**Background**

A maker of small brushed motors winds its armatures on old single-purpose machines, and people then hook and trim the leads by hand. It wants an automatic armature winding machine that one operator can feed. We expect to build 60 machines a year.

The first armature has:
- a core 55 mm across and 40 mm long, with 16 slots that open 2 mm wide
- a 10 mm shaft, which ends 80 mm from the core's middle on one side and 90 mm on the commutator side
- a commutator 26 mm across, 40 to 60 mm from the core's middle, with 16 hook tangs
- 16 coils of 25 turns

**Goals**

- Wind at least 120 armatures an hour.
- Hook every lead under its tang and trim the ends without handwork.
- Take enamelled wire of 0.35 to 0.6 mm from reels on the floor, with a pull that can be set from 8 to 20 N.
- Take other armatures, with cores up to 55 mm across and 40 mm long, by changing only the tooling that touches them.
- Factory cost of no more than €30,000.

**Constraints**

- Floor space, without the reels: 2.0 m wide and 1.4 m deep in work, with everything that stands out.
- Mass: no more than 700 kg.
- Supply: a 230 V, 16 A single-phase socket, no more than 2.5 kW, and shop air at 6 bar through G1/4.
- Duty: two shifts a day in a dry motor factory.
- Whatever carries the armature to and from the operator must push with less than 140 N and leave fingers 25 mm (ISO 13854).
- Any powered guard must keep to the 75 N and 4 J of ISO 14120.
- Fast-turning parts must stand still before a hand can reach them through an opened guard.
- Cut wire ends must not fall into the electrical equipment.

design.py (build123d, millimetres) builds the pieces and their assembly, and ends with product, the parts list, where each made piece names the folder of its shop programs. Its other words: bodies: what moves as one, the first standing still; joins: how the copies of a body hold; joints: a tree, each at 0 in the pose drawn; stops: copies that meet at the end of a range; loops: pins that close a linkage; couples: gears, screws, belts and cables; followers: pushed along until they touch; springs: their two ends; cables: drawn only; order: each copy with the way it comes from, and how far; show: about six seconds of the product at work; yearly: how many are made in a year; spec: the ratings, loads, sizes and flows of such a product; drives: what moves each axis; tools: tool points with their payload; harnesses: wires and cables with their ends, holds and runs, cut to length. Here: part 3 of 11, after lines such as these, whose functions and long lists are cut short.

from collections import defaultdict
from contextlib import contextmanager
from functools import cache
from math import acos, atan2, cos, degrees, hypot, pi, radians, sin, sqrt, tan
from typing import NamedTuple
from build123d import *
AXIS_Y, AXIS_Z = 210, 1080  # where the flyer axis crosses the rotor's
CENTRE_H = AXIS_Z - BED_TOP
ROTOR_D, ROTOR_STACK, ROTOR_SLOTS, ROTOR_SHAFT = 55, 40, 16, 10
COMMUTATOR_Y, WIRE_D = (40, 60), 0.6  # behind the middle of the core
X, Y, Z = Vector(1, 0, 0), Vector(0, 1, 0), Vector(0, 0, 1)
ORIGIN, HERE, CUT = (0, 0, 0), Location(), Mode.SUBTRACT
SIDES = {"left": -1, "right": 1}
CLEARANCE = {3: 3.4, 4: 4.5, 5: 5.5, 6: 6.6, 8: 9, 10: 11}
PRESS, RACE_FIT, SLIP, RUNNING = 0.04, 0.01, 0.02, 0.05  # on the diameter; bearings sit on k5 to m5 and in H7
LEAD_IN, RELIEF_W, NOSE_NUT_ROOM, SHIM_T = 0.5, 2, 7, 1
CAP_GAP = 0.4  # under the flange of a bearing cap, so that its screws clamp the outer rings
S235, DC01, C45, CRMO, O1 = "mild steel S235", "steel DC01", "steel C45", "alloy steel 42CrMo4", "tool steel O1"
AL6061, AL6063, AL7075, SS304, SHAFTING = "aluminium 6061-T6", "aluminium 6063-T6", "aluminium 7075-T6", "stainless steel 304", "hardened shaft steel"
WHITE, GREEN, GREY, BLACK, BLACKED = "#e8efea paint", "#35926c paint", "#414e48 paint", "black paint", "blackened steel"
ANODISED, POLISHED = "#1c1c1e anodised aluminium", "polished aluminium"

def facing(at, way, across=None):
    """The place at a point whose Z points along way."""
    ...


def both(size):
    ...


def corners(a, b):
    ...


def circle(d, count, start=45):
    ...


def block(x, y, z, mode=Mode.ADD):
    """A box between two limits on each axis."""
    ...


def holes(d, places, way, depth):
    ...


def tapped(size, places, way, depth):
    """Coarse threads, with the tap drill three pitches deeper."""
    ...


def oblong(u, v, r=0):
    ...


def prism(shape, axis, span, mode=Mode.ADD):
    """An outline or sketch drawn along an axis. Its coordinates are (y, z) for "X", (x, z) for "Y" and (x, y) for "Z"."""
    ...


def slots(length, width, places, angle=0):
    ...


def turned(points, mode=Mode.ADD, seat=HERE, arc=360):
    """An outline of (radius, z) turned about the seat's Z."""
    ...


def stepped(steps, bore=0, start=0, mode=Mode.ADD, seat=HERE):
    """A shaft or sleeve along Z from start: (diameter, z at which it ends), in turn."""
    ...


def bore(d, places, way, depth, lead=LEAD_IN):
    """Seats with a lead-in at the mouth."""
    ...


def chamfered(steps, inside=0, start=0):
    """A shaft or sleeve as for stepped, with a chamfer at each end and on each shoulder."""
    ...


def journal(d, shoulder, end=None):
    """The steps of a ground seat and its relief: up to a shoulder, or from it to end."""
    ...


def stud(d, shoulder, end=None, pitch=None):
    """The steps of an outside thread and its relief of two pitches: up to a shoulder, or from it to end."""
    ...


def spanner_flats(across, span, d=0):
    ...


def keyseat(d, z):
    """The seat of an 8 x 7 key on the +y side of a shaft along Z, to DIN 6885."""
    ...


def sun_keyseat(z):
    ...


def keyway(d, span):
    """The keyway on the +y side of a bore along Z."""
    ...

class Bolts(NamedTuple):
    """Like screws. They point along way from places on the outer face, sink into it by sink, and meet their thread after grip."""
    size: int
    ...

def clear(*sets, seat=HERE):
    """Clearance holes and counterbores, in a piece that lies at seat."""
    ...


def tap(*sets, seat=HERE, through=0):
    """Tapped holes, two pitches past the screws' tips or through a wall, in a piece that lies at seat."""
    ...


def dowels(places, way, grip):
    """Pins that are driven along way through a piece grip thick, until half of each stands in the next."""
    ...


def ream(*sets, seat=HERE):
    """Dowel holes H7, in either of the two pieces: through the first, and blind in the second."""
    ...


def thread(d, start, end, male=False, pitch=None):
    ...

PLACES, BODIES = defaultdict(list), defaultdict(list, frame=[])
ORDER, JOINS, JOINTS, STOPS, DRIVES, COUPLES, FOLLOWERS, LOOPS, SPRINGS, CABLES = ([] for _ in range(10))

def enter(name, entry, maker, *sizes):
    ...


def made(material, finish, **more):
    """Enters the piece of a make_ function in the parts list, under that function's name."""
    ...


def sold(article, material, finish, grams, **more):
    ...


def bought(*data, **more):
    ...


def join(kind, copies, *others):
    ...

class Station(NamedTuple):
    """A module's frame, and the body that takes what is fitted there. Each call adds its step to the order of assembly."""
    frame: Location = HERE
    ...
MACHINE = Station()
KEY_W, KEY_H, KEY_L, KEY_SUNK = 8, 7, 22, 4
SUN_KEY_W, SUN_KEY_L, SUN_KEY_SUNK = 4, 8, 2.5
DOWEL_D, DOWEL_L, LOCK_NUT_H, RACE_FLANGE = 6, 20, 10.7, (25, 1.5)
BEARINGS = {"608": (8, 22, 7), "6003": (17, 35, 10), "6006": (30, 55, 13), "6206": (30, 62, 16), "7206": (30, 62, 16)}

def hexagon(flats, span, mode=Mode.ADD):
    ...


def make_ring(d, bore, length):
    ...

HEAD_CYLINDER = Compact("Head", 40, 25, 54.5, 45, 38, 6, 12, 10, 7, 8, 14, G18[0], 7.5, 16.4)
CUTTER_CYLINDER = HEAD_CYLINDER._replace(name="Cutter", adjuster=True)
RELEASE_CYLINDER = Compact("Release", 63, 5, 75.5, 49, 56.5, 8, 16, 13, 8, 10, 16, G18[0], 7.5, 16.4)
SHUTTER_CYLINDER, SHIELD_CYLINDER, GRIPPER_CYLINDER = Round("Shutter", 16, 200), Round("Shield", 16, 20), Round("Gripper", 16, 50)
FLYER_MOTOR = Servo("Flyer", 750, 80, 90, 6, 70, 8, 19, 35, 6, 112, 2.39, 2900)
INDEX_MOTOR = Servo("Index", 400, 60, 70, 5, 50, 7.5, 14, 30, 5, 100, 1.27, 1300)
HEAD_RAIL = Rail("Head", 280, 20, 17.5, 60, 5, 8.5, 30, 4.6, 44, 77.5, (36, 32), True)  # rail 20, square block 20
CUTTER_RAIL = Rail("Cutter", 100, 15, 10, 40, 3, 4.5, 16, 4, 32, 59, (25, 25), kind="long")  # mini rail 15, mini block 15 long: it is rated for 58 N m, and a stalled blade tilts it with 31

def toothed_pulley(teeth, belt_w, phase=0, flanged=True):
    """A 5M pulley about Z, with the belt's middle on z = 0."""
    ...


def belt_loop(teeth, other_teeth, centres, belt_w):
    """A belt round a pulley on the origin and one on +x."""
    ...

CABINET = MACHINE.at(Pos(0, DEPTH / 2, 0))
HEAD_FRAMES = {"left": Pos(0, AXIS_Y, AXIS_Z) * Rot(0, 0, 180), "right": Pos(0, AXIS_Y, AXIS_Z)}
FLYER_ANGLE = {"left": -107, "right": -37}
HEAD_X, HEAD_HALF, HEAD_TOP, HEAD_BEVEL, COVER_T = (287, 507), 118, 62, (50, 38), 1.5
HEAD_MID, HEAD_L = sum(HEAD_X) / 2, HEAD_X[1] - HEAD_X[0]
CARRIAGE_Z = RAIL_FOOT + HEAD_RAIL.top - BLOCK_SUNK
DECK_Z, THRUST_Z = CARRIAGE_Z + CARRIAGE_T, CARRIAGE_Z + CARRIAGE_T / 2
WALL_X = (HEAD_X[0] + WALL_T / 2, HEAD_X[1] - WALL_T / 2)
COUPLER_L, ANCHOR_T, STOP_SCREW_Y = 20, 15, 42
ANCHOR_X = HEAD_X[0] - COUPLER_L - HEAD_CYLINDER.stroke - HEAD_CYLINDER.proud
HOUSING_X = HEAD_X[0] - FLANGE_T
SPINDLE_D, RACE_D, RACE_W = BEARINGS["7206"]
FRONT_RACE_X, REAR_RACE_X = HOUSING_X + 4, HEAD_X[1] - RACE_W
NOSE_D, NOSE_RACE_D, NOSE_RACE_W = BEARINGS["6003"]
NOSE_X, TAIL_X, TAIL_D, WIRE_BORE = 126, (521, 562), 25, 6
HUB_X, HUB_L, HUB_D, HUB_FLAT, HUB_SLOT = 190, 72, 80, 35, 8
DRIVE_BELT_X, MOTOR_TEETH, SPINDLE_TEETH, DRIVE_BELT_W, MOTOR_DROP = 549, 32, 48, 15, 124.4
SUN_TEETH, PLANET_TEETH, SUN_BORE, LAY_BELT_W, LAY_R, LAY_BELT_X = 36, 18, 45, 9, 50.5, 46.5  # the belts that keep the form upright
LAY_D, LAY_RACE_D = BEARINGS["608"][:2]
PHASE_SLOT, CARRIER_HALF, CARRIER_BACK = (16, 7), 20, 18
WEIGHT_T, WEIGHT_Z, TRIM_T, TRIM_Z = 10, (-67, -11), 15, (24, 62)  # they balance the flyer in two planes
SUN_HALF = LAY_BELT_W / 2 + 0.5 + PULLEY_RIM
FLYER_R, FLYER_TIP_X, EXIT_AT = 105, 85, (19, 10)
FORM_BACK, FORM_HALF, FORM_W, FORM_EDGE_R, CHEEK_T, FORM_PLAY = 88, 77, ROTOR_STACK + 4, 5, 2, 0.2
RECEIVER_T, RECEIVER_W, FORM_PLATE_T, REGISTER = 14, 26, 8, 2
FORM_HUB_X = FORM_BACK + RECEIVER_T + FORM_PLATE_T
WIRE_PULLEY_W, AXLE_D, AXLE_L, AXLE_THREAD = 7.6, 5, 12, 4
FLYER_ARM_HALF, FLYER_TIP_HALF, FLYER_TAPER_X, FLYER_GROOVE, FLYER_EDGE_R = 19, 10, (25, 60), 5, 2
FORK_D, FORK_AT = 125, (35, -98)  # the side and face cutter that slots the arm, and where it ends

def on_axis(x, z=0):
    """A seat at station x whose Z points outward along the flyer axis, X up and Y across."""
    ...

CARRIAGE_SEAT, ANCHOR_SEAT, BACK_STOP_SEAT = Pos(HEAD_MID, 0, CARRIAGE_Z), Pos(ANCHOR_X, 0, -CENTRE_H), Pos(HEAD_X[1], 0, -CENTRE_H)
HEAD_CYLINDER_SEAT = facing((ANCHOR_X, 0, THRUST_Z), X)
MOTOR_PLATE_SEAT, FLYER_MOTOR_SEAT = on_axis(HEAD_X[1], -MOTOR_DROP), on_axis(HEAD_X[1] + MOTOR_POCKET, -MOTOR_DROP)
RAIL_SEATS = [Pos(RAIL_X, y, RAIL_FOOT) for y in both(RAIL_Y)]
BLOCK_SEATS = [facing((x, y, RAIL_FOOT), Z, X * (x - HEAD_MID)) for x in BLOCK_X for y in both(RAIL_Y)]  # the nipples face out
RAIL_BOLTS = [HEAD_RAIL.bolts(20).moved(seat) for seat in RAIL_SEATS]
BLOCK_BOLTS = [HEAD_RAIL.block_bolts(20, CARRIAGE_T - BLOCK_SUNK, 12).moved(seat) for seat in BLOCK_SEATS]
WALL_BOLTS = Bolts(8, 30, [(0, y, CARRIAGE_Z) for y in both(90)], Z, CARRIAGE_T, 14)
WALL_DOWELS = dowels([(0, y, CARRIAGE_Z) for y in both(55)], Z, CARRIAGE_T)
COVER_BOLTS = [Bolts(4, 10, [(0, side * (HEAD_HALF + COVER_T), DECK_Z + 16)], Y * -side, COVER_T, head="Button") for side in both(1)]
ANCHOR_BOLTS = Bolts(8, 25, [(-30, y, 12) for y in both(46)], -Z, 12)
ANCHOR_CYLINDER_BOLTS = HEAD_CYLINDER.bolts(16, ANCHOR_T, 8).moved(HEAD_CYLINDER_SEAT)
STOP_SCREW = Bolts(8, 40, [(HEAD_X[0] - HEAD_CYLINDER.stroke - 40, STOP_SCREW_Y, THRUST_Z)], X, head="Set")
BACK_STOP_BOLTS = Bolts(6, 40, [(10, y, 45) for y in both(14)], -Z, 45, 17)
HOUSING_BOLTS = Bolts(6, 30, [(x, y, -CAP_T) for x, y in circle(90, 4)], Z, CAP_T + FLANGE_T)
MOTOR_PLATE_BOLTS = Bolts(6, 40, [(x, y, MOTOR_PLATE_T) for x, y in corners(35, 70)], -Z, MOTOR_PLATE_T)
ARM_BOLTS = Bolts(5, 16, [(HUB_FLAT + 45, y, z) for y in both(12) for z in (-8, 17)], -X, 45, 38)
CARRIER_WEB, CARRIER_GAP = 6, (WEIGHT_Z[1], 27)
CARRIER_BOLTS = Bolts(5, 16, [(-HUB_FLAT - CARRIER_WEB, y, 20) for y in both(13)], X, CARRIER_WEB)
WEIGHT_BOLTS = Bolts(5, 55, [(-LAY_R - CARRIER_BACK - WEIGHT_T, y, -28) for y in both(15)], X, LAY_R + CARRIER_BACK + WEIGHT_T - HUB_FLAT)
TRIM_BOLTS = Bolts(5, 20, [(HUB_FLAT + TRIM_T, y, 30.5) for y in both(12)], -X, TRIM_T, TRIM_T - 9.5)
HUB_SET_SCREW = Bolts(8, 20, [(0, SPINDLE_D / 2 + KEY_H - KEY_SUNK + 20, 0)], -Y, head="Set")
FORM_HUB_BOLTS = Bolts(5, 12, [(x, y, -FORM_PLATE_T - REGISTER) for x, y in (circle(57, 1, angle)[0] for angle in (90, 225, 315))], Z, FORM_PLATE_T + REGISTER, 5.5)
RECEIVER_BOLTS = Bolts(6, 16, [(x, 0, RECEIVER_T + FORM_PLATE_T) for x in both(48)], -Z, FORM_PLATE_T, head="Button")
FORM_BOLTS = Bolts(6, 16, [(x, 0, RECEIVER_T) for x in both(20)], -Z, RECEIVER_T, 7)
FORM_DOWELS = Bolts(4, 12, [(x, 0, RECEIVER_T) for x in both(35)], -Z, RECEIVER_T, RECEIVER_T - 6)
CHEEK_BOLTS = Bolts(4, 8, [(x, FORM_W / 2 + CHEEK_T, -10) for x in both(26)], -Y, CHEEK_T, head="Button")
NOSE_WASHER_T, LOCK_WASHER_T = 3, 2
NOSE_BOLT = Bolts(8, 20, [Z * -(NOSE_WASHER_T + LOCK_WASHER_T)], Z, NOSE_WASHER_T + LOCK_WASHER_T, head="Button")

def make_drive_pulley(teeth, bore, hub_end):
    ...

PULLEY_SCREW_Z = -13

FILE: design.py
for name, teeth, shaft_d, hub_end, grams in (("Spindle pulley", SPINDLE_TEETH, TAIL_D, DRIVE_BELT_X - TAIL_X[0], 245), ("Motor pulley", MOTOR_TEETH, FLYER_MOTOR.shaft, 17, 105)):
    screw = [thread(5, (0, 22, PULLEY_SCREW_Z), (0, shaft_d / 2 + 3.3, PULLEY_SCREW_Z))]
    enter(name, sold(f"timing pulley HTD 5M, {teeth} teeth, 15 mm belt, bore {shaft_d}, keyway", "aluminium", ANODISED, grams, threads=screw), make_drive_pulley, teeth, shaft_d, hub_end)


@bought("timing belt HTD 450-5M-15, on pulleys of 32 and 48 teeth", "rubber CR", "black rubber", 26)
def make_drive_belt():
    with BuildPart() as belt:
        belt_loop(MOTOR_TEETH, SPINDLE_TEETH, MOTOR_DROP, DRIVE_BELT_W)
    return belt.part


@bought("timing pulley HTD 5M, 36 teeth, 9 mm belt, without flanges, bore 45, keyway 4", "steel", BLACKED, 70)
def make_sun_pulley():
    with BuildPart() as pulley:
        toothed_pulley(SUN_TEETH, LAY_BELT_W, FLYER_ANGLE["right"], flanged=False)
        holes(SUN_BORE, [Z * -SUN_HALF], Z, 2 * SUN_HALF)
        block(both(SUN_KEY_W / 2), (0, SUN_BORE / 2 + 1.8), both(SUN_HALF), CUT)
    return pulley.part


PLANET_SET_SCREW = Bolts(4, 5, [(-LAY_D / 2 - 4.5, 0, SUN_HALF + 3.5)], X, head="Set")


@bought("timing pulley HTD 5M, 18 teeth, 9 mm belt, bore 8", "aluminium", BLACK, 22, threads=[thread(4, (-9, 0, SUN_HALF + 3.5), (-LAY_D / 2, 0, SUN_HALF + 3.5))])
def make_planet_pulley():
    with BuildPart() as pulley:
        toothed_pulley(PLANET_TEETH, LAY_BELT_W)
        stepped([(12, 0), (18, SUN_HALF + 7)], start=HUB_L / 2 - LAY_BELT_X)
        holes(LAY_D, [Z * -20], Z, 40)
        holes(4, [Z * (SUN_HALF + 3.5)], -X, 9)
    return pulley.part


@bought("timing belt HTD 240-5M-9, on pulleys of 18 and 36 teeth", "rubber CR", "black rubber", 8)
def make_lay_belt():
    with BuildPart() as belt:
        belt_loop(PLANET_TEETH, SUN_TEETH, LAY_R, LAY_BELT_W)
    return belt.part


@made(C45, "ground steel")
def make_layshaft():
    end = LAY_BELT_X + SUN_HALF + 7
    with BuildPart() as shaft:
        chamfered([(LAY_D, end, 0.4)], start=-end)
        for side in both(1):
            block((-LAY_D, 0.5 - LAY_D / 2), both(LAY_D), (side * (end - 7), side * end), CUT)  # flats for the set screws
    return shaft.part


@bought("low head shoulder screw 5 x 12, M4, with locking patch", CRMO, BLACKED, 3, threads=[thread(AXLE_THREAD, Z * -HUB_SLOT / 2, Z * -FLYER_TIP_HALF, True)])
def make_pulley_axle():
    head = AXLE_L - HUB_SLOT / 2
    with BuildPart() as screw:
        stepped([(AXLE_THREAD, -HUB_SLOT / 2), (AXLE_D - SLIP, head), (8, head + 2.5)], start=-FLYER_TIP_HALF)
        hexagon(2.5, (head + 0.5, head + 2.5), CUT)
    return screw.part


AXLE_HEAD_ROOM = 8.5


def axle_hole(x, z):
    """For a wire pulley's shoulder screw, across the slot."""
    stepped([(AXLE_D, AXLE_L - HUB_SLOT / 2), (AXLE_HEAD_ROOM, HUB_D)], mode=CUT, seat=facing((x, 0, z), Y))
    tapped(AXLE_THREAD, [(x, -HUB_SLOT / 2, z)], -Y, 8)


@made(AL7075, POLISHED)
def make_flyer_hub():
    with BuildPart() as hub:
        chamfered([(HUB_D, HUB_L / 2, 1)], start=-HUB_L / 2)
        for side in both(1):
            bore(SPINDLE_D, [Z * side * HUB_L / 2], Z * -side, HUB_L / 2)
        block(both(HUB_FLAT), both(HUB_D), both(HUB_L), Mode.INTERSECT)
        prism(slots(64, HUB_SLOT, [(0, 1)], 90), "X", (0, HUB_FLAT), CUT)
        keyway(SPINDLE_D, both(HUB_L / 2))
        holes(HUB_SET_SCREW.size, [ORIGIN], Y, HUB_D)
        axle_hole(*EXIT_AT)
        tap(ARM_BOLTS, TRIM_BOLTS, CARRIER_BOLTS, WEIGHT_BOLTS)
    return hub.part


ARM_SEAT, CARRIER_SEAT, WEIGHT_SEAT = Pos(HUB_FLAT, 0, 0), Pos(-LAY_R, 0, 0), Pos(-LAY_R - CARRIER_BACK, 0, 0)
FLYER_TIP = (FLYER_R - HUB_FLAT, FLYER_TIP_X - HUB_X)
FLYER_OUTLINE = [(0, -22), (0, TRIM_Z[0]), (14.5, TRIM_Z[0], 5), (FLYER_TIP[0] + 14, FLYER_TIP[1], 8), (FLYER_TIP[0] - 3, FLYER_TIP[1] - 13, 8)]


@made(AL7075, POLISHED)
def make_flyer_arm():
    taper = [(0, FLYER_ARM_HALF), (FLYER_TAPER_X[0], FLYER_ARM_HALF, 40), (FLYER_TAPER_X[1], FLYER_TIP_HALF, 20), (FLYER_R, FLYER_TIP_HALF)]
    with BuildPart() as arm:
        prism(FLYER_OUTLINE, "Y", both(HUB_FLAT))
        prism(taper + [(x, -y, *r) for x, y, *r in taper[::-1]], "Z", both(HUB_X), Mode.INTERSECT)
        flanks = [edge for edge in arm.edges() if edge.center().X > 0.1 and abs(edge.center().Y) > 1]
        fillet(flanks, FLYER_EDGE_R)
        prism(slots(2 * FORK_D, FORK_D, [(FORK_AT[0] - FORK_D / 2, FORK_AT[1])]), "Y", both(HUB_SLOT / 2), CUT)  # fork for the wire and tip pulley
        block((0, FLYER_GROOVE), both(HUB_SLOT / 2), both(HUB_L / 2), CUT)
        axle_hole(*FLYER_TIP)
        clear(ARM_BOLTS, seat=ARM_SEAT)
    return arm.part


@made(AL7075, ANODISED)
def make_lay_carrier():
    """Its two ears carry the layshaft."""
    with BuildPart() as carrier:
        block((-CARRIER_BACK, LAY_R - HUB_FLAT - SHIM_T), both(CARRIER_HALF), both(HUB_L / 2))
        block((-LAY_R, LAY_R - HUB_FLAT - CARRIER_WEB), both(HUB_FLAT), CARRIER_GAP, CUT)
        holes(LAY_RACE_D - RACE_FIT, [Z * -HUB_L / 2], Z, HUB_L)
        for side in both(1):
            holes(RACE_FLANGE[0] + 1, [Z * side * HUB_L / 2], Z * -side, RACE_FLANGE[1])
        clear(CARRIER_BOLTS, WEIGHT_BOLTS, seat=CARRIER_SEAT)
    return carrier.part


@made(SS304, "stainless steel")
def make_lay_shim():
    with BuildPart() as shim:
        block((-HUB_FLAT - SHIM_T, -HUB_FLAT), both(CARRIER_HALF), both(HUB_L / 2))
        clear(CARRIER_BOLTS, WEIGHT_BOLTS)
    return shim.part


@made(C45, BLACKED)
def make_counterweight():
    """It reaches forward as the arm does. Both weights are drilled on the balancing machine, with the pulleys fitted."""
    with BuildPart() as weight:
        block((-WEIGHT_T, 0), both(CARRIER_HALF), WEIGHT_Z)
        clear(WEIGHT_BOLTS, seat=WEIGHT_SEAT)
    return weight.part


@made(C45, "zinc steel")
def make_trim_weight():
    """Behind the arm's root, it cancels the couple of the arm's lean."""
    with BuildPart() as weight:
        block((0, TRIM_T), both(CARRIER_HALF), TRIM_Z)
        clear(TRIM_BOLTS, seat=ARM_SEAT)
    return weight.part


@cache
def make_wire_pulley(d):
    half = WIRE_PULLEY_W / 2
    with BuildPart() as pulley:
        turned([(2.5 + RUNNING / 2, -half), (d / 2, -half), (d / 2, 1 - half), (d / 2 - 2.5, 0), (d / 2, half - 1), (d / 2, half), (2.5 + RUNNING / 2, half)])
    return pulley.part


enter("Exit pulley", sold("ceramic wire pulley 40 with ball bearing, bore 5", "alumina", "#3a1428 plastic", 22), make_wire_pulley, 40)
enter("Tip pulley", sold("ceramic wire pulley 24 with ball bearing, bore 5", "alumina", "white plastic", 9), make_wire_pulley, 24)


@made(C45, BLACKED)
def make_form_hub():
    seat = HUB_X - LAY_BELT_X - FORM_HUB_X
    with BuildPart() as hub:
        chamfered([(70, 8), (50, seat - SUN_HALF), (SUN_BORE - RUNNING, seat + SUN_HALF)], NOSE_RACE_D - 4, CAP_GAP)
        bore(NOSE_RACE_D, [Z * CAP_GAP], Z, NOSE_X + 2 * NOSE_RACE_W - FORM_HUB_X - CAP_GAP, 1)
        sun_keyseat(seat)
        tap(FORM_HUB_BOLTS, through=8)
    return hub.part


@made(C45, "steel")
def make_form_spacer():
    """It holds the outer rings, and centres the form plate."""
    with BuildPart() as spacer:
        chamfered([(NOSE_RACE_D - RUNNING, NOSE_X - FORM_HUB_X)], NOSE_RACE_D - 5, -REGISTER)
    return spacer.part


enter("Nose washer", sold("thick washer DIN 7349 M8, 21 x 8.4 x 3", "steel", "steel", 7), make_ring, 21, 8.4, NOSE_WASHER_T)
enter("Lock washer M8", sold("wedge lock washer pair M8, 13.5 x 8.7 x 2", "steel", "zinc steel", 1.5), make_ring, 13.5, 8.7, LOCK_WASHER_T)


@made(C45, BLACKED)
def make_form_plate():
    with BuildPart() as plate:
        prism([(58, 18, 4), (22, 36, 20), (-22, 36, 20), (-58, 18, 4), (-58, -18, 4), (-22, -36, 20), (22, -36, 20), (58, -18, 4)], "Z", (-FORM_PLATE_T - REGISTER, 0))
        block(both(FORM_HALF), both(RECEIVER_W / 2), (-FORM_PLATE_T - REGISTER, -FORM_PLATE_T), CUT)  # locates the receiver
        holes(NOSE_RACE_D, [ORIGIN], -Z, REGISTER)
        clear(FORM_HUB_BOLTS, RECEIVER_BOLTS.moved(Pos(0, 0, FORM_BACK - FORM_HUB_X)))
    return plate.part


@made(C45, BLACKED)
def make_receiver_block():
    with BuildPart() as receiver:
        prism([(-72, 0), (72, 0), (66, RECEIVER_T), (-66, RECEIVER_T)], "Y", both((RECEIVER_W - RUNNING) / 2))
        clear(FORM_BOLTS)
        tap(RECEIVER_BOLTS, through=RECEIVER_T)
        ream(FORM_DOWELS)
    return receiver.part


def form_face(inset):
    """The form seen along the rotor: two convex flanks that lead the wire into the slots."""
    with BuildSketch() as face:
        with BuildLine():
            flanks = [ThreePointArc((s * (FORM_HALF - 1.5 * inset), -3), (s * (50 - inset / 2), inset - 26), (s * 13, inset - 46)) for s in both(1)]
            Line(flanks[0] @ 1, flanks[1] @ 1)
            Polyline(flanks[0] @ 0, ((flanks[0] @ 0).X, 8), ((flanks[1] @ 0).X, 8), flanks[1] @ 0)
        make_face()
    return face.sketch


def core_seat(inset=0):
    block(both(FORM_HALF), both(FORM_W), (0, 8), CUT)
    holes(ROTOR_D + 2 * (FORM_PLAY + inset), [(0, -FORM_W, HEAD_CYLINDER.stroke - FORM_BACK)], Y, 2 * FORM_W)


@made(O1, "chrome")
def make_winding_form(stock=0):
    with BuildPart() as form:
        prism(form_face(0), "Y", both(FORM_W / 2))
        fillet(form.edges().filter_by(Plane.XZ), FORM_EDGE_R)
        core_seat(-stock)
        tap(FORM_BOLTS, CHEEK_BOLTS, CHEEK_BOLTS.moved(Rot(0, 0, 180)))
        ream(FORM_DOWELS)
    return form.part


@made("brass C260", "#7a5a22 paint")
def make_form_cheek():
    with BuildPart() as cheek:
        prism(form_face(5), "Y", (0, CHEEK_T))
        core_seat(2)
        clear(CHEEK_BOLTS, seat=Pos(0, FORM_W / 2, 0))
    return cheek.part


def fit_head(side):
    bed, name = Station(HEAD_FRAMES[side]), f"{side} head"
    head = bed.on(name)
    bed.put("Head rail", *RAIL_SEATS)
    for bolts in RAIL_BOLTS:
        bed.bolt(bolts)
    head.put("Head rail block", *BLOCK_SEATS, way=X, travel=HEAD_RAIL.length)
    with head.aside(f"{side} headstock"):
        carriage = head.put("Head carriage", CARRIAGE_SEAT)
        for wall, x in zip(("Inner wall", "Outer wall"), WALL_X):
            upright = head.put(wall, Pos(x, 0, 0))
            head.dowel(WALL_DOWELS.moved(Pos(x, 0, 0)), carriage, upright)
            head.bolt(WALL_BOLTS.moved(Pos(x, 0, 0)))
        head.put("Rod coupler", on_axis(HEAD_X[0] - COUPLER_L, THRUST_Z), way=-X)
        fit_flyer(side, fit_spindle(side))
    for bolts in BLOCK_BOLTS:
        head.bolt(bolts)
    back = bed.put("Back stop", BACK_STOP_SEAT, way=X)
    bed.bolt(BACK_STOP_BOLTS.moved(BACK_STOP_SEAT))
    with bed.aside(f"{side} head drive", -X, travel=20, then=[Z * 100]):
        bed.put("Cylinder anchor", ANCHOR_SEAT)
        pair = bed.cylinder(HEAD_CYLINDER, HEAD_CYLINDER_SEAT, name, HEAD_CYLINDER.stroke, way=-X)
        bed.bolt(ANCHOR_CYLINDER_BOLTS)
        bed.flow_valves(HEAD_CYLINDER, HEAD_CYLINDER_SEAT, name, Y)
        bed.reed_switches(HEAD_CYLINDER, HEAD_CYLINDER_SEAT, pair[0], X * SIDES[side], (25, 45))
        bed.put("Thin nut M8", facing((ANCHOR_X, STOP_SCREW_Y, THRUST_Z), -X), way=-X)
        screw = bed.bolt(STOP_SCREW)
    bed.bolt(ANCHOR_BOLTS.moved(ANCHOR_SEAT), then=[Z * 50, X * -200])
    head.put("Head cover", Pos(HEAD_MID, 0, 0), travel=300)
    for bolts in COVER_BOLTS:
        head.bolt(bolts._replace(places=[Vector(bolts.places[0]) + X * x for x in WALL_X]))
    bed.air_axis(name, HEAD_CYLINDER, pair, (HEAD_MID, 0, CARRIAGE_Z), -X, 100)
    STOPS.extend([{"joint": name, "at": 0, "between": [carriage, back]}, {"joint": name, "at": HEAD_CYLINDER.stroke, "between": [carriage, screw]}])


def fit_sun(seat, hub, way, travel):
    """A keyed pulley, set against its shoulder with retaining compound."""
    seat.put("Sun key", Pos(0, SUN_BORE / 2, 0), way=Y, travel=20)
    sun = seat.put("Sun pulley", way=way, travel=travel)
    join("glue", sun, hub)
    return sun


def fit_spindle(side):
    head = Station(HEAD_FRAMES[side], f"{side} head")
    flyer, motor = head.on(f"{side} flyer").at(Rot(FLYER_ANGLE[side], 0, 0)), head.on(f"{side} motor")
    with head.aside(f"{side} spindle", -X, travel=300):
        flyer.put("Flyer spindle", on_axis(NOSE_X))
        for k in range(2):
            head.bearing("7206", on_axis(FRONT_RACE_X + k * RACE_W), flyer.body, way=X, travel=300)
        flyer.put("Bearing spacer", on_axis(FRONT_RACE_X + 2 * RACE_W), way=X, travel=300)
        head.put("Spindle housing", on_axis(HOUSING_X), way=X, travel=300)
        head.bearing("6206", on_axis(REAR_RACE_X), flyer.body, way=X, travel=80)
        flyer.put("Lock nut", on_axis(HEAD_X[1]), way=X)
        join("glue", flyer.put("Eyelet", on_axis(TAIL_X[1]), way=X), BODIES[flyer.body][0])
        cap = head.put("Nose cap", on_axis(HOUSING_X), way=-X, travel=160)
        sun = fit_sun(head.at(on_axis(HUB_X + LAY_BELT_X)), cap, -Z, 130)
    head.bolt(HOUSING_BOLTS.moved(on_axis(HOUSING_X)))
    with head.aside(f"{side} flyer drive", X, travel=110):
        head.put("Motor plate", MOTOR_PLATE_SEAT)
        pair = head.unit(["Flyer motor", "Flyer motor shaft"], FLYER_MOTOR_SEAT, motor.body, way=-X)
        head.bolt(FLYER_MOTOR.bolts.moved(FLYER_MOTOR_SEAT))
    head.bolt(MOTOR_PLATE_BOLTS.moved(MOTOR_PLATE_SEAT))
    flyer.at(on_axis(sum(TAIL_X) / 2)).put("Key", Pos(0, TAIL_D / 2, 0), way=Y, travel=20)
    pulleys = []
    for shaft, name, z, key_top in ((motor, "Motor pulley", -MOTOR_DROP, FLYER_MOTOR.shaft / 2 + 0.4 * FLYER_MOTOR.key), (flyer, "Spindle pulley", 0, TAIL_D / 2 + KEY_H - KEY_SUNK)):
        seat = shaft.at(on_axis(DRIVE_BELT_X, z))
        pulleys.append(seat.put(name))
        seat.bolt(Bolts(5, 8, [(0, key_top + 8, PULLEY_SCREW_Z)], -Y, head="Set"), travel=14)
    belt = head.lay("Drive belt", on_axis(DRIVE_BELT_X, -MOTOR_DROP))
    head.joint(flyer.body, "hinge", (HEAD_MID, 0, 0), X)
    head.joint(motor.body, "hinge", (HEAD_X[1], 0, -MOTOR_DROP), X)
    COUPLES.append({"follows": motor.body, "drive": flyer.body, "ratio": SPINDLE_TEETH / MOTOR_TEETH, "between": pulleys, "belt": belt})
    FLYER_MOTOR.drive(flyer.body, pair, SPINDLE_TEETH / MOTOR_TEETH)
    return sun


def fit_flyer(side, fixed_sun):
    """Two like belts on a layshaft tie the form to the housing, so that it stays upright inside the turning flyer."""
    form = Station(HEAD_FRAMES[side], f"{side} form")
    hub = form.on(f"{side} flyer").at(Rot(FLYER_ANGLE[side], 0, 0) * on_axis(HUB_X))
    lay = hub.on(f"{side} layshaft").at(CARRIER_SEAT)
    hub.put("Key", Pos(0, SPINDLE_D / 2, 0), way=Y, travel=20)
    planets = []
    with hub.aside(f"{side} flyer", -Z, travel=130):
        hub.put("Flyer hub")
        hub.put("Lay shim", way=-X)
        ears = hub.put("Lay carrier", CARRIER_SEAT, way=-X)
        hub.bolt(CARRIER_BOLTS)
        for end in both(1):
            join("press", hub.at(CARRIER_SEAT).bearing("608", facing(Z * end * HUB_L / 2, Z * -end), lay.body, way=Z * end)[0], ears)
        lay.put("Layshaft", travel=110)
        for end in both(1):
            seat = lay.at(facing(Z * end * LAY_BELT_X, Z * end))
            planets.append(seat.put("Planet pulley"))
            seat.bolt(PLANET_SET_SCREW, travel=8)
        belts = [hub.at(CARRIER_SEAT).lay("Lay belt", Pos(0, 0, z)) for z in both(LAY_BELT_X)]  # hung on the planets; the suns slide into them
        hub.put("Counterweight", WEIGHT_SEAT, way=-X)
        hub.bolt(WEIGHT_BOLTS)
    hub.bolt(HUB_SET_SCREW, travel=25)
    hub.put("Exit pulley", facing((EXIT_AT[0], 0, EXIT_AT[1]), Y), way=X)
    hub.put("Pulley axle", facing((EXIT_AT[0], 0, EXIT_AT[1]), Y), way=Y)
    with form.aside(f"{side} form hub", -X, travel=30):
        carrier = form.put("Form hub", on_axis(FORM_HUB_X))
        form_sun = fit_sun(form.at(on_axis(HUB_X - LAY_BELT_X)), carrier, Z, 60)
    for k in (1, 0):
        form.bearing("6003", on_axis(NOSE_X + k * NOSE_RACE_W), hub.body, way=-X)
    nose = hub.at(Pos(0, 0, NOSE_X - HUB_X))
    nose.put("Nose washer", Pos(0, 0, -NOSE_WASHER_T), way=-Z)
    nose.put("Lock washer M8", Pos(0, 0, -NOSE_BOLT.grip), way=-Z)
    nose.bolt(NOSE_BOLT, travel=40)
    form.put("Form spacer", on_axis(FORM_HUB_X), way=-X)
    form.put("Form plate", on_axis(FORM_HUB_X), way=-X)
    form.bolt(FORM_HUB_BOLTS.moved(on_axis(FORM_HUB_X)))
    tool = form.at(on_axis(FORM_BACK))
    with tool.aside(f"{side} form", -Z, travel=40):
        face = tool.put("Winding form")
        front = tool.at(Rot(0, 0, 180 * (tool.way(Y)[1] > 0)))
        front.put("Form cheek", Pos(0, FORM_W / 2, 0), way=Y)
        front.bolt(CHEEK_BOLTS)
        fit_lead_guide(side)
        tool.dowel(FORM_DOWELS, face, tool.put("Receiver block"))
        tool.bolt(FORM_BOLTS)
    tool.bolt(RECEIVER_BOLTS)
    hub.put("Flyer arm", ARM_SEAT, way=X)
    hub.bolt(ARM_BOLTS)
    hub.put("Trim weight", ARM_SEAT, way=X)
    hub.bolt(TRIM_BOLTS)
    tip = Vector(FLYER_R, 0, FLYER_TIP_X - HUB_X)
    hub.put("Tip pulley", facing(tip, Y), way=X)
    hub.put("Pulley axle", facing(tip, Y), way=Y)
    hub.joint(lay.body, "hinge", CARRIER_SEAT.position, Z)
    hub.joint(form.body, "hinge", (0, 0, NOSE_X + NOSE_RACE_W - HUB_X), Z)
    COUPLES.append({"follows": lay.body, "drive": hub.body, "ratio": -SUN_TEETH / PLANET_TEETH, "between": [planets[1], fixed_sun], "belt": belts[1], "planet": True})
    COUPLES.append({"follows": form.body, "drive": lay.body, "ratio": PLANET_TEETH / SUN_TEETH, "between": [form_sun, planets[0]], "belt": belts[0]})


# ---------------------------------------------------------------- Indexer, shields, cutter and grippers
# Stations run back along Y from the middle of the rotor's core.
INDEXER = MACHINE.at(Pos(0, AXIS_Y, AXIS_Z))
STAND_HALF, STAND_T, STAND_Y, STAND_TOP, TOP_PLATE_T = 65, 20, (170, 330), 170, 18
STAND_FOOT, STAND_BACK = STAND_T - CENTRE_H, STAND_Y[1] + STAND_T
INDEX_D, INDEX_RACE_D, INDEX_RACE_W = BEARINGS["6006"]
MODULE, WHEEL_TEETH, PINION_TEETH, GEAR_W, GEAR_Y, BACKLASH = 1.5, 72, 24, 14, 312, 0.08
GEAR_DROP, WHEEL_HUB_L, PINION_HUB_L, MOTOR_SUNK = MODULE * (WHEEL_TEETH + PINION_TEETH) / 2, 14, 10, 10
SHIELD_Y, INNER_SHIELD_D, OUTER_SHIELD_D, OUTER_SHIELD_L, LUG_T, SHIELD_DROP = 37, 38, 46, 60, 8, 78
INDEX_CAP_D, INDEX_CAP_BORE, INDEX_CAP_Y, SPIGOT_L = 120, 42, 150, 3
INDEX_RACE_Y = STAND_Y[0] + SPIGOT_L
RETAINER_Y, RETAINER_D, RETAINER_BORE = (COMMUTATOR_Y[1], 146), 28, 22  # the commutator stops against its nose
COLLET_Y, COLLET_NOSE, COLLET_CONE, CONE_TIP_D = (64, 92), 3, 14, 15
ACTUATOR_Y, DISCS_L, SOCKET_D, SOCKET_L = (80, 108), 25, 18, 18
RELEASE_HEAD_Y, RELEASE_PULL, PULLER_Y = (375, 380), 1.5, (367, 392)
RELEASE_D, RELEASE_NECK_D, DRIVER_SLOT = 10, 6, 1.6
RELEASE_Y, RELEASE_PLATE_T = PULLER_Y[1] + RELEASE_CYLINDER.proud + RELEASE_CYLINDER.stroke, 12
CUTTER_Y, CUTTER_RISER_T, CUTTER_RAIL_Z, CUTTER_BLOCK_Z, BLADE_T, BLADE_Z = 80, 19, 115, 135, 5.8, (42, 114)
NOTCH, NOTCH_FLARE, SHEAR_SLOT, LEAD_WAY, TANG_ROOM = (20, 17), (30, 10), (6, 9), (14, 8), (33, 9)  # each pair: across, deep
SHIELD_FLANGE_D, SHIELD_FLANGE_FLATS = 68, 50
CUTTER_RAIL_SUNK, CUTTER_BLOCK_SUNK, CUTTER_NUT_ROOM = 1.5, 2, 8
BLADE_HALF, PUNCH_HALF, PUNCH_L, HOLLOW_R, BLADE_BEVEL = 9, SHEAR_SLOT[0] / 2 - RUNNING, 28, 0.5, 35
CUTTER_TOP, CUTTER_SLIDE_TOP = STAND_TOP + TOP_PLATE_T + CUTTER_RISER_T, CUTTER_BLOCK_Z + 20
BLADE_Y = COMMUTATOR_Y[0] + 2  # its back lies over the tang's crotch
GRIPPER_X, GRIPPER_Z, GRIPPER_BACK = 84, 62, 17
# The jaws stand over the shields' noses, ahead of the tangs and between the two cones that the wires sweep, so that a held lead pulls into its tang's crotch.
# A quarter turn of the indexer brings that tang to the top. This wraps the lead round it, and lays the lead through the slots of both shields, under the blade.
JAW_X, JAW_Y, JAW_Z, JAW_D, JAW_SPARE = 11, 33, 35, 13, 1  # the jaw shuts before the piston bottoms
JAW_TRAVEL = GRIPPER_CYLINDER.stroke - JAW_SPARE
YOKE_T, YOKE_W, YOKE_L, YOKE_Y = 8, 16, hypot(GRIPPER_X - JAW_X, GRIPPER_Z - JAW_Z), STAND_Y[0] + STAND_T + 5 + JAW_TRAVEL
GRIPPER_Y = YOKE_Y + GRIPPER_CYLINDER.thread_l + GRIPPER_CYLINDER.proud + JAW_SPARE
GRIPPER_FOOT = GRIPPER_Y - STAND_Y[0] - STAND_T
SLEEVE_L, SLEEVE_THREAD, SLEEVE_THREAD_L, HOOK_SHANK_D, HOOK_SHANK_L = INDEX_CAP_Y - JAW_Y, 14, 19, 10, YOKE_Y - JAW_Y
SLEEVE_COLLAR, SLEEVE_FLATS = (17, 18), 15
SENSOR_AIM, SENSOR_REACH, SENSOR_BRACKET_T = 40, 56, 3  # the slot sensor looks up at the core, this many degrees from upright

def along_y(y, z=0, x=0):
    """A seat at station y whose Z points back along the rotor's axis, and Y down."""
    return facing((x, y, z), Y)


STAND_BASE_SEAT, TOP_PLATE_SEAT = Pos(0, STAND_Y[0], -CENTRE_H), Pos(0, STAND_Y[0], STAND_TOP)
INDEX_MOTOR_SEAT = along_y(STAND_BACK - MOTOR_SUNK, -GEAR_DROP) * Rot(0, 180, 0)
SHIELD_CYLINDER_SEAT, RELEASE_SEAT = facing((0, STAND_Y[0] + STAND_T + NOSE_NUT_ROOM, -SHIELD_DROP), -Y, -X), facing((0, RELEASE_Y, 0), -Y)
CUTTER_SEAT = facing((0, CUTTER_Y, CUTTER_TOP), -Z, -Y)
CUTTER_RAIL_SEAT, CUTTER_BLOCK_SEAT = (facing((0, STAND_Y[0] + CUTTER_RAIL_SUNK, z), -Y, Z) for z in (CUTTER_RAIL_Z, CUTTER_BLOCK_Z))
CUTTER_SLIDE_SEAT = Pos(0, STAND_Y[0] + CUTTER_RAIL_SUNK - CUTTER_RAIL.top, CUTTER_BLOCK_Z)
GRIPPER_SEATS = {name: facing((side * GRIPPER_X, GRIPPER_Y, GRIPPER_Z), -Y, X * side) for name, side in SIDES.items()}
STAND_BASE_BOLTS = Bolts(10, 35, [(x, y, STAND_T) for x in both(80) for y in (0, 180)], -Z, STAND_T)
STAND_FOOT_BOLTS = Bolts(8, 25, [(x, STAND_T / 2, -CENTRE_H) for x in both(45)], Z, STAND_T, 9)
STAND_BASE_DOWELS = dowels([(-80, 30, STAND_T), (80, 150, STAND_T)], -Z, STAND_T)
STAND_FOOT_DOWELS = dowels([(x, STAND_T / 2, -CENTRE_H) for x in both(24)], Z, STAND_T)
STAND_TOP_BOLTS = Bolts(8, 25, [(x, STAND_T / 2, STAND_TOP + TOP_PLATE_T) for x in both(45)], -Z, TOP_PLATE_T, 9)
GEAR_COVER_Z = (-220, 20)  # one screw in the edge of each plate
INDEX_CAP_BOLTS = Bolts(6, 25, [(x, y, 0) for x, y in corners(40, 30)], Z, STAND_Y[0] - INDEX_CAP_Y, 7)
SHIELD_BOLTS = Bolts(5, 16, [(x, y, -8) for x, y in circle(54, 2, 0)], Z, 8)
CARTRIDGE_SCREW = Bolts(5, 8, [(0, -SOCKET_D / 2 - 7, SOCKET_L / 2)], Y, head="Set")
RELEASE_POST_BOLTS = Bolts(6, 65, [(x, y, 0) for x, y in corners(45, 25)], Z, RELEASE_Y - STAND_BACK)
RELEASE_BOLTS = RELEASE_CYLINDER.bolts(25, RELEASE_PLATE_T)
CUTTER_BOLTS = CUTTER_CYLINDER.bolts(40, TOP_PLATE_T + CUTTER_RISER_T, 7)
CUTTER_RAIL_BOLTS, CUTTER_SLIDE_BOLTS = CUTTER_RAIL.bolts(12).moved(CUTTER_RAIL_SEAT), CUTTER_RAIL.block_bolts(12, 9).moved(CUTTER_BLOCK_SEAT)
BLADE_BOLTS = Bolts(4, 10, [(0, BLADE_Y - BLADE_T, z) for z in (87, 98)], Y, BLADE_T, head="Button")
BLADE_DOWELS = Bolts(4, 12, [(0, BLADE_Y - BLADE_T, z) for z in (78, 107)], Y, BLADE_T)
GRIPPER_BOLTS = Bolts(5, 35, [(GRIPPER_BACK, y, GRIPPER_FOOT + STAND_T / 2) for y in both(15)], -X, GRIPPER_BACK + GRIPPER_X - STAND_HALF, 8)
YOKE_BOLT = Bolts(6, 16, [Z * -YOKE_T], Z, YOKE_T)
LUG_BOLT = Bolts(6, 16, [(0, SHIELD_DROP, 0)], Z, LUG_T)
SENSOR_BRACKET_SEAT = Pos(0, STAND_Y[0] - SENSOR_BRACKET_T / 2, -132)
SLOT_SENSOR_SEAT = Rot(SENSOR_AIM, 0, 0) * Pos(0, -SENSOR_REACH, -SENSOR_BRACKET_T / 2)
SENSOR_BRACKET_BOLTS = Bolts(4, 10, [(x, -SENSOR_BRACKET_T / 2, 20) for x in both(7)], Y, SENSOR_BRACKET_T, head="Button")


def gear_cover_bolts(side):
    return Bolts(4, 10, [(side * (STAND_HALF + COVER_T), y + STAND_T / 2, z) for y, z in zip(STAND_Y, GEAR_COVER_Z)], X * -side, COVER_T, head="Button")


def stand_plate(seat):
    block(both(STAND_HALF), (0, STAND_T), (STAND_FOOT, STAND_TOP))
    holes(INDEX_RACE_D - 6, [ORIGIN], Y, STAND_T)
    tap(STAND_FOOT_BOLTS, STAND_TOP_BOLTS)
    tap(*map(gear_cover_bolts, both(1)), seat=seat)
    ream(STAND_FOOT_DOWELS)


@made(S235, BLACKED)
def make_indexer_base():
    with BuildPart() as base:
        block(both(95), (-20, 200), (0, STAND_T))
        holes(CABLE_HOLE_D, [(0, INDEX_HOLE_Y - AXIS_Y - STAND_Y[0], 0)], Z, STAND_T)
        clear(STAND_BASE_BOLTS)
        clear(*[STAND_FOOT_BOLTS.moved(Pos(0, y, 0)) for y in STAND_Y], seat=STAND_BASE_SEAT)
        ream(STAND_BASE_DOWELS)
        ream(*[STAND_FOOT_DOWELS.moved(Pos(0, y, 0)) for y in STAND_Y], seat=STAND_BASE_SEAT)
    return base.part


@made(S235, GREY, threads=[thread(SHIELD_CYLINDER.nose, Z * -SHIELD_DROP, (0, STAND_T, -SHIELD_DROP), pitch=1.5)])
def make_indexer_front():
    seat = Pos(0, STAND_Y[0], 0)
    with BuildPart() as plate:
        stand_plate(seat)
        bore(INDEX_RACE_D, [ORIGIN], Y, SPIGOT_L + INDEX_RACE_W)
        holes(SHIELD_CYLINDER.nose, [(0, 0, -SHIELD_DROP)], Y, STAND_T)  # M16 x 1.5
        prism(oblong(both((CUTTER_RAIL.wide + SLIP) / 2), (CUTTER_RAIL_Z - CUTTER_RAIL.length / 2 - 6, STAND_TOP + 6), 6), "Y", (0, CUTTER_RAIL_SUNK), CUT)  # locates the rail
        holes(HOOK_SHANK_D + 1, [(x, 0, JAW_Z) for x in both(JAW_X)], Y, STAND_T)
        tap(INDEX_CAP_BOLTS.moved(along_y(INDEX_CAP_Y)), seat=seat, through=STAND_T)
        tap(CUTTER_RAIL_BOLTS, SENSOR_BRACKET_BOLTS.moved(SENSOR_BRACKET_SEAT), *[GRIPPER_BOLTS.moved(at) for at in GRIPPER_SEATS.values()], seat=seat)
    return plate.part


@made(S235, GREY)
def make_indexer_rear():
    seat = Pos(0, STAND_Y[1], 0)
    with BuildPart() as plate:
        stand_plate(seat)
        bore(INDEX_RACE_D, [Y * STAND_T], -Y, INDEX_RACE_W)
        prism(oblong(both(32), (-GEAR_DROP - 32, -GEAR_DROP + 32), 7), "Y", (STAND_T - MOTOR_SUNK, STAND_T), CUT)
        bore(INDEX_MOTOR.spigot, [(0, STAND_T - MOTOR_SUNK, -GEAR_DROP)], -Y, STAND_T - MOTOR_SUNK)  # servo 60 input
        tap(INDEX_MOTOR.bolts.moved(INDEX_MOTOR_SEAT), RELEASE_POST_BOLTS.moved(RELEASE_SEAT), seat=seat, through=STAND_T)
    return plate.part


@made(S235, GREY)
def make_indexer_top():
    with BuildPart() as plate:
        block(both(70), (CUTTER_Y - 33 - STAND_Y[0], STAND_BACK - STAND_Y[0]), (0, TOP_PLATE_T))
        holes(20, [(0, CUTTER_Y - STAND_Y[0], 0)], Z, TOP_PLATE_T)
        holes(10, [Y * 75], Z, TOP_PLATE_T)  # M10 for a lifting eye
        clear(CUTTER_BOLTS.moved(CUTTER_SEAT), *[STAND_TOP_BOLTS.moved(Pos(0, y, 0)) for y in STAND_Y], seat=TOP_PLATE_SEAT)
    return plate.part


@made(DC01, BLACK)
def make_gear_cover():
    back, notch = STAND_BACK - STAND_Y[0], GRIPPER_Z - 26
    with BuildPart() as cover:
        prism([(0, STAND_FOOT + 12), (back, STAND_FOOT + 12), (back, STAND_TOP - 2), (STAND_T + 2, STAND_TOP - 2), (STAND_T + 2, notch, 2), (0, notch)], "X", both(COVER_T / 2))
        prism(oblong((0, YOKE_Y + YOKE_T + 4 - STAND_Y[0]), (notch, GRIPPER_Z + 5), 2), "X", both(COVER_T), CUT)  # for the gripper's yoke
        clear(gear_cover_bolts(1), seat=Pos(STAND_HALF + COVER_T / 2, STAND_Y[0], 0))
    return cover.part


INDEX_NUT_Z, INDEX_SPINDLE_L = STAND_BACK - INDEX_CAP_Y, STAND_BACK + 12 - INDEX_CAP_Y


@made(CRMO, "ground steel", threads=[thread(INDEX_D, Z * INDEX_NUT_Z, Z * INDEX_SPINDLE_L, True, 1.5)])
def make_index_spindle():
    collar = INDEX_RACE_Y - INDEX_CAP_Y
    with BuildPart() as spindle:
        chamfered([(36, collar), *journal(INDEX_D + RACE_FIT, collar, collar + INDEX_RACE_W + 1), (INDEX_D - 0.1, GEAR_Y - WHEEL_HUB_L - 2 - INDEX_CAP_Y),
                   (INDEX_D, INDEX_NUT_Z - 1), *stud(INDEX_D, INDEX_NUT_Z - 1, INDEX_SPINDLE_L, 1.5)], RELEASE_D + 1)
        bore(SOCKET_D, [ORIGIN], Z, SOCKET_L + 1)
        holes(CARTRIDGE_SCREW.size, [Z * SOCKET_L / 2], -Y, 20)
        keyseat(INDEX_D, GEAR_Y - INDEX_CAP_Y)
    return spindle.part


def gear_face(teeth):
    """Involute teeth of 20 degrees, the first on +x."""
    pitch = MODULE * teeth / 2
    base, root, tip = pitch * cos(radians(20)), pitch - 1.25 * MODULE, pitch + MODULE
    start = max(base, root)

    def flank(r, side, k):
        pressure = acos(base / max(r, base))
        half = (pi * MODULE - BACKLASH) / 4 / pitch + tan(radians(20)) - radians(20) - tan(pressure) + pressure
        return (r * cos(2 * pi * k / teeth + side * half), r * sin(2 * pi * k / teeth + side * half))

    edges = []
    for k in range(teeth):
        for side in both(1):
            edges.append(Edge.make_spline([Vector(flank(start + (tip - start) * n / 4, side, k)) for n in range(5)]))
            if root < base:
                edges.append(Edge.make_line(flank(root, side, k), flank(base, side, k)))
        edges += [Edge.make_line(flank(tip, -1, k), flank(tip, 1, k)), Edge.make_line(flank(root, 1, k), flank(root, -1, k + 1))]
    return Face(Wire.combine(edges)[0])


WHEEL_SET_SCREW = Bolts(5, 8, [(0, INDEX_D / 2 + KEY_H - KEY_SUNK + 8, -6)], -Y, head="Set")
PINION_SET_SCREW = Bolts(4, 5, [(0, INDEX_MOTOR.shaft / 2 + 0.4 * INDEX_MOTOR.key + 5, -3.5)], -Y, head="Set")


@made(C45, "steel")
def make_index_wheel():
    with BuildPart() as wheel:
        prism(gear_face(WHEEL_TEETH), "Z", (0, GEAR_W))
        chamfered([(52, GEAR_W / 2, 1)], start=-WHEEL_HUB_L)
        bore(INDEX_D, [Z * -WHEEL_HUB_L], Z, GEAR_W + WHEEL_HUB_L)
        keyway(INDEX_D, (-WHEEL_HUB_L, GEAR_W))
        holes(WHEEL_SET_SCREW.size, WHEEL_SET_SCREW.places, -Y, 12)
    return wheel.part


@made(C45, "steel")
def make_index_pinion():
    with BuildPart() as pinion:
        prism(Rot(0, 0, 180 / PINION_TEETH) * gear_face(PINION_TEETH), "Z", (0, GEAR_W))
        chamfered([(30, GEAR_W / 2)], start=-PINION_HUB_L)
        bore(INDEX_MOTOR.shaft, [Z * -PINION_HUB_L], Z, GEAR_W + PINION_HUB_L)
        keyway(INDEX_MOTOR.shaft, (-PINION_HUB_L, GEAR_W))
        holes(PINION_SET_SCREW.size, PINION_SET_SCREW.below(-1), -Y, 8)
    return pinion.part


SLEEVE_PLACES = [Vector(x, -JAW_Z, 0) for x in both(JAW_X)]


@made(C45, BLACKED, threads=[thread(SLEEVE_THREAD, at, at + Z * INDEX_CAP_BOLTS.grip, pitch=1) for at in SLEEVE_PLACES])
def make_index_cap():
    with BuildPart() as cap:
        chamfered([(INDEX_CAP_D, INDEX_CAP_BOLTS.grip, 1), (INDEX_RACE_D - RUNNING, INDEX_RACE_Y - INDEX_CAP_Y)])
        bore(INDEX_CAP_BORE, [ORIGIN], Z, INDEX_CAP_BOLTS.grip)
        holes(INDEX_RACE_D - 6, [Z * INDEX_CAP_BOLTS.grip], Z, SPIGOT_L)  # the spigot bears on the outer ring only
        holes(4.5, [Z * SOCKET_L / 2], -Y, INDEX_CAP_D)  # the key's way to the cartridge's set screw
        holes(SLEEVE_THREAD, SLEEVE_PLACES, Z, INDEX_CAP_BOLTS.grip)  # M14 x 1
        clear(INDEX_CAP_BOLTS)
        tap(SHIELD_BOLTS)
    return cap.part


CARTRIDGE_THREAD, CARTRIDGE_THREAD_L = 24, RETAINER_Y[1] - ACTUATOR_Y[1] - DISCS_L
RETAINER_L, ACTUATOR_L = RETAINER_Y[1] - RETAINER_Y[0], ACTUATOR_Y[1] - ACTUATOR_Y[0]
SEAT_APEX = COLLET_Y[0] + COLLET_NOSE - RETAINER_Y[0] - (RETAINER_BORE - RUNNING) / 2


@made(CRMO, "ground steel", threads=[thread(CARTRIDGE_THREAD, Z * RETAINER_L, Z * (RETAINER_L - CARTRIDGE_THREAD_L), pitch=1)])
def make_collet_retainer():
    """Its seat of 90 degrees closes the collet's nose."""
    with BuildPart() as retainer:
        chamfered([(RETAINER_D, RETAINER_L)])
        bore(ROTOR_SHAFT + 3, [ORIGIN], Z, RETAINER_L)
        turned([(0, SEAT_APEX), (RETAINER_BORE / 2, SEAT_APEX + RETAINER_BORE / 2), (RETAINER_BORE / 2, RETAINER_L), (0, RETAINER_L)], CUT)
        stepped([(CARTRIDGE_THREAD + 0.4, RETAINER_L - CARTRIDGE_THREAD_L), (CARTRIDGE_THREAD, RETAINER_L)], start=RETAINER_L - CARTRIDGE_THREAD_L - 3, mode=CUT)  # M24 x 1 and its relief
        spanner_flats(RETAINER_D - 2, (40, 52))
    return retainer.part


def cone_r(y):
    return CONE_TIP_D / 2 + (COLLET_Y[1] - y) * (RETAINER_BORE - RUNNING - CONE_TIP_D) / 2 / COLLET_CONE


COLLET_L, SLITS, SLIT_W, SLIT_WEB = COLLET_Y[1] - COLLET_Y[0], 12, 0.8, 2
SLIT_ANGLES = range(0, 180, 720 // SLITS)  # each has a cut across from the nose, and square to it one from the tail


@made(CRMO, "ground steel")
def make_collet():
    """Slit from both ends in turn, it closes on the shaft with under 5% of the 3900 N that its two cones give, and grips with 2.8 N m; the wires pull with 1.3 at most."""
    inside, outside = (ROTOR_SHAFT + RUNNING) / 2, cone_r(COLLET_Y[1] - COLLET_CONE)
    with BuildPart() as collet:
        turned([(inside + 1, 0), (outside - COLLET_NOSE, 0), (outside, COLLET_NOSE), (outside, COLLET_L - COLLET_CONE), (CONE_TIP_D / 2, COLLET_L), (inside, COLLET_L), (inside, 1.5)])
        with Locations(*[Rot(0, 0, angle) for angle in SLIT_ANGLES]):
            block(both(SLIT_W / 2), both(RETAINER_BORE), (0, COLLET_L - SLIT_WEB), CUT)
            block(both(RETAINER_BORE), both(SLIT_W / 2), (SLIT_WEB, COLLET_L), CUT)
    return collet.part


@made(CRMO, "ground steel", threads=[thread(8, Z * ACTUATOR_L, Z * (ACTUATOR_L - 12))])
def make_collet_actuator():
    outside, throat = (RETAINER_BORE - RUNNING) / 2, COLLET_Y[1] + 3
    with BuildPart() as actuator:
        turned([(cone_r(ACTUATOR_Y[0] + 2), 2), (outside, 2), (outside, ACTUATOR_L - LEAD_IN), (outside - LEAD_IN, ACTUATOR_L), (4, ACTUATOR_L),
                (4, throat - ACTUATOR_Y[0]), (cone_r(throat), throat - ACTUATOR_Y[0])])
    return actuator.part


enter("Disc spring stack", sold("stack of 19 disc springs 20 x 10.2 x 1.1, free length 29.5, 1090 N as fitted", "spring steel", BLACKED, 38), make_ring, 20, 10.2, DISCS_L)


@made(CRMO, "steel", threads=[thread(CARTRIDGE_THREAD, Z * -CARTRIDGE_THREAD_L, ORIGIN, True, 1)])
def make_cartridge_cap():
    collar = INDEX_CAP_Y - RETAINER_Y[1]
    with BuildPart() as cap:
        chamfered([*stud(CARTRIDGE_THREAD, 0, pitch=1), (RETAINER_D, collar), (SOCKET_D - SLIP, collar + SOCKET_L)], RELEASE_D + 0.5, -CARTRIDGE_THREAD_L)
        block(both(SOCKET_D), (-SOCKET_D, 1 - SOCKET_D / 2), (collar + 5, collar + 13), CUT)
    return cap.part


@made(CRMO, "ground steel", threads=[thread(8, ORIGIN, Z * -11, True)])
def make_release_rod():
    head, end = (y - ACTUATOR_Y[1] for y in RELEASE_HEAD_Y)
    with BuildPart() as rod:
        chamfered([*stud(8, 0), (RELEASE_D, head - 11), (RELEASE_NECK_D, head, 0), (RELEASE_D, end)], start=-11)
        block(both(DRIVER_SLOT / 2), both(RELEASE_D), (end - DRIVER_SLOT, end), CUT)
    return rod.part


PULLER_D, PULLER_THROAT, PULLER_ROOM = 28, RELEASE_NECK_D + 1, RELEASE_D + 2
PULLER_ROOM_Z = (RELEASE_HEAD_Y[0] - PULLER_Y[0] - (RELEASE_CYLINDER.stroke - RELEASE_PULL), RELEASE_HEAD_Y[1] + RELEASE_PULL + 1 - PULLER_Y[0])


@made(C45, BLACKED)
def make_release_puller():
    """Its T-slot stands clear of the rod's head while the spindle turns."""
    length = PULLER_Y[1] - PULLER_Y[0]
    with BuildPart() as puller:
        chamfered([(PULLER_D, length), *stud(RELEASE_CYLINDER.rod_thread, length, length + 14)])
        block(both(PULLER_THROAT / 2), both(PULLER_D), (0, PULLER_ROOM_Z[0]), CUT)
        block(both(PULLER_ROOM / 2), both(PULLER_D), PULLER_ROOM_Z, CUT)
    return puller.part


@made(S235, BLACKED)
def make_release_plate():
    with BuildPart() as plate:
        prism(oblong(both(55), both(38), 5), "Z", (0, RELEASE_PLATE_T))
        holes(30, [ORIGIN], Z, RELEASE_PLATE_T)
        clear(RELEASE_BOLTS, RELEASE_POST_BOLTS)
    return plate.part


@made(C45, BLACKED)
def make_release_post():
    with BuildPart() as post:
        chamfered([(14, RELEASE_POST_BOLTS.grip - RELEASE_PLATE_T)], CLEARANCE[6])
    return post.part


def shear_slot_outline():
    return oblong(both(SHEAR_SLOT[0] / 2), [SHIELD_Y - INDEX_CAP_Y + z for z in both(SHEAR_SLOT[1])], 1)


def notch_outline():
    """As (y, z) of the inner shield. Its flares lift a lead out on to the nose when the rotor turns."""
    nose = SHIELD_Y - INDEX_CAP_Y
    half = [(NOTCH_FLARE[0] / 2, nose - 1), (NOTCH_FLARE[0] / 2, nose), (NOTCH[0] / 2, nose + NOTCH_FLARE[1], 5), (NOTCH[0] / 2, nose + NOTCH[1], 3)]
    return half + [(-y, z, *r) for y, z, *r in half[::-1]]
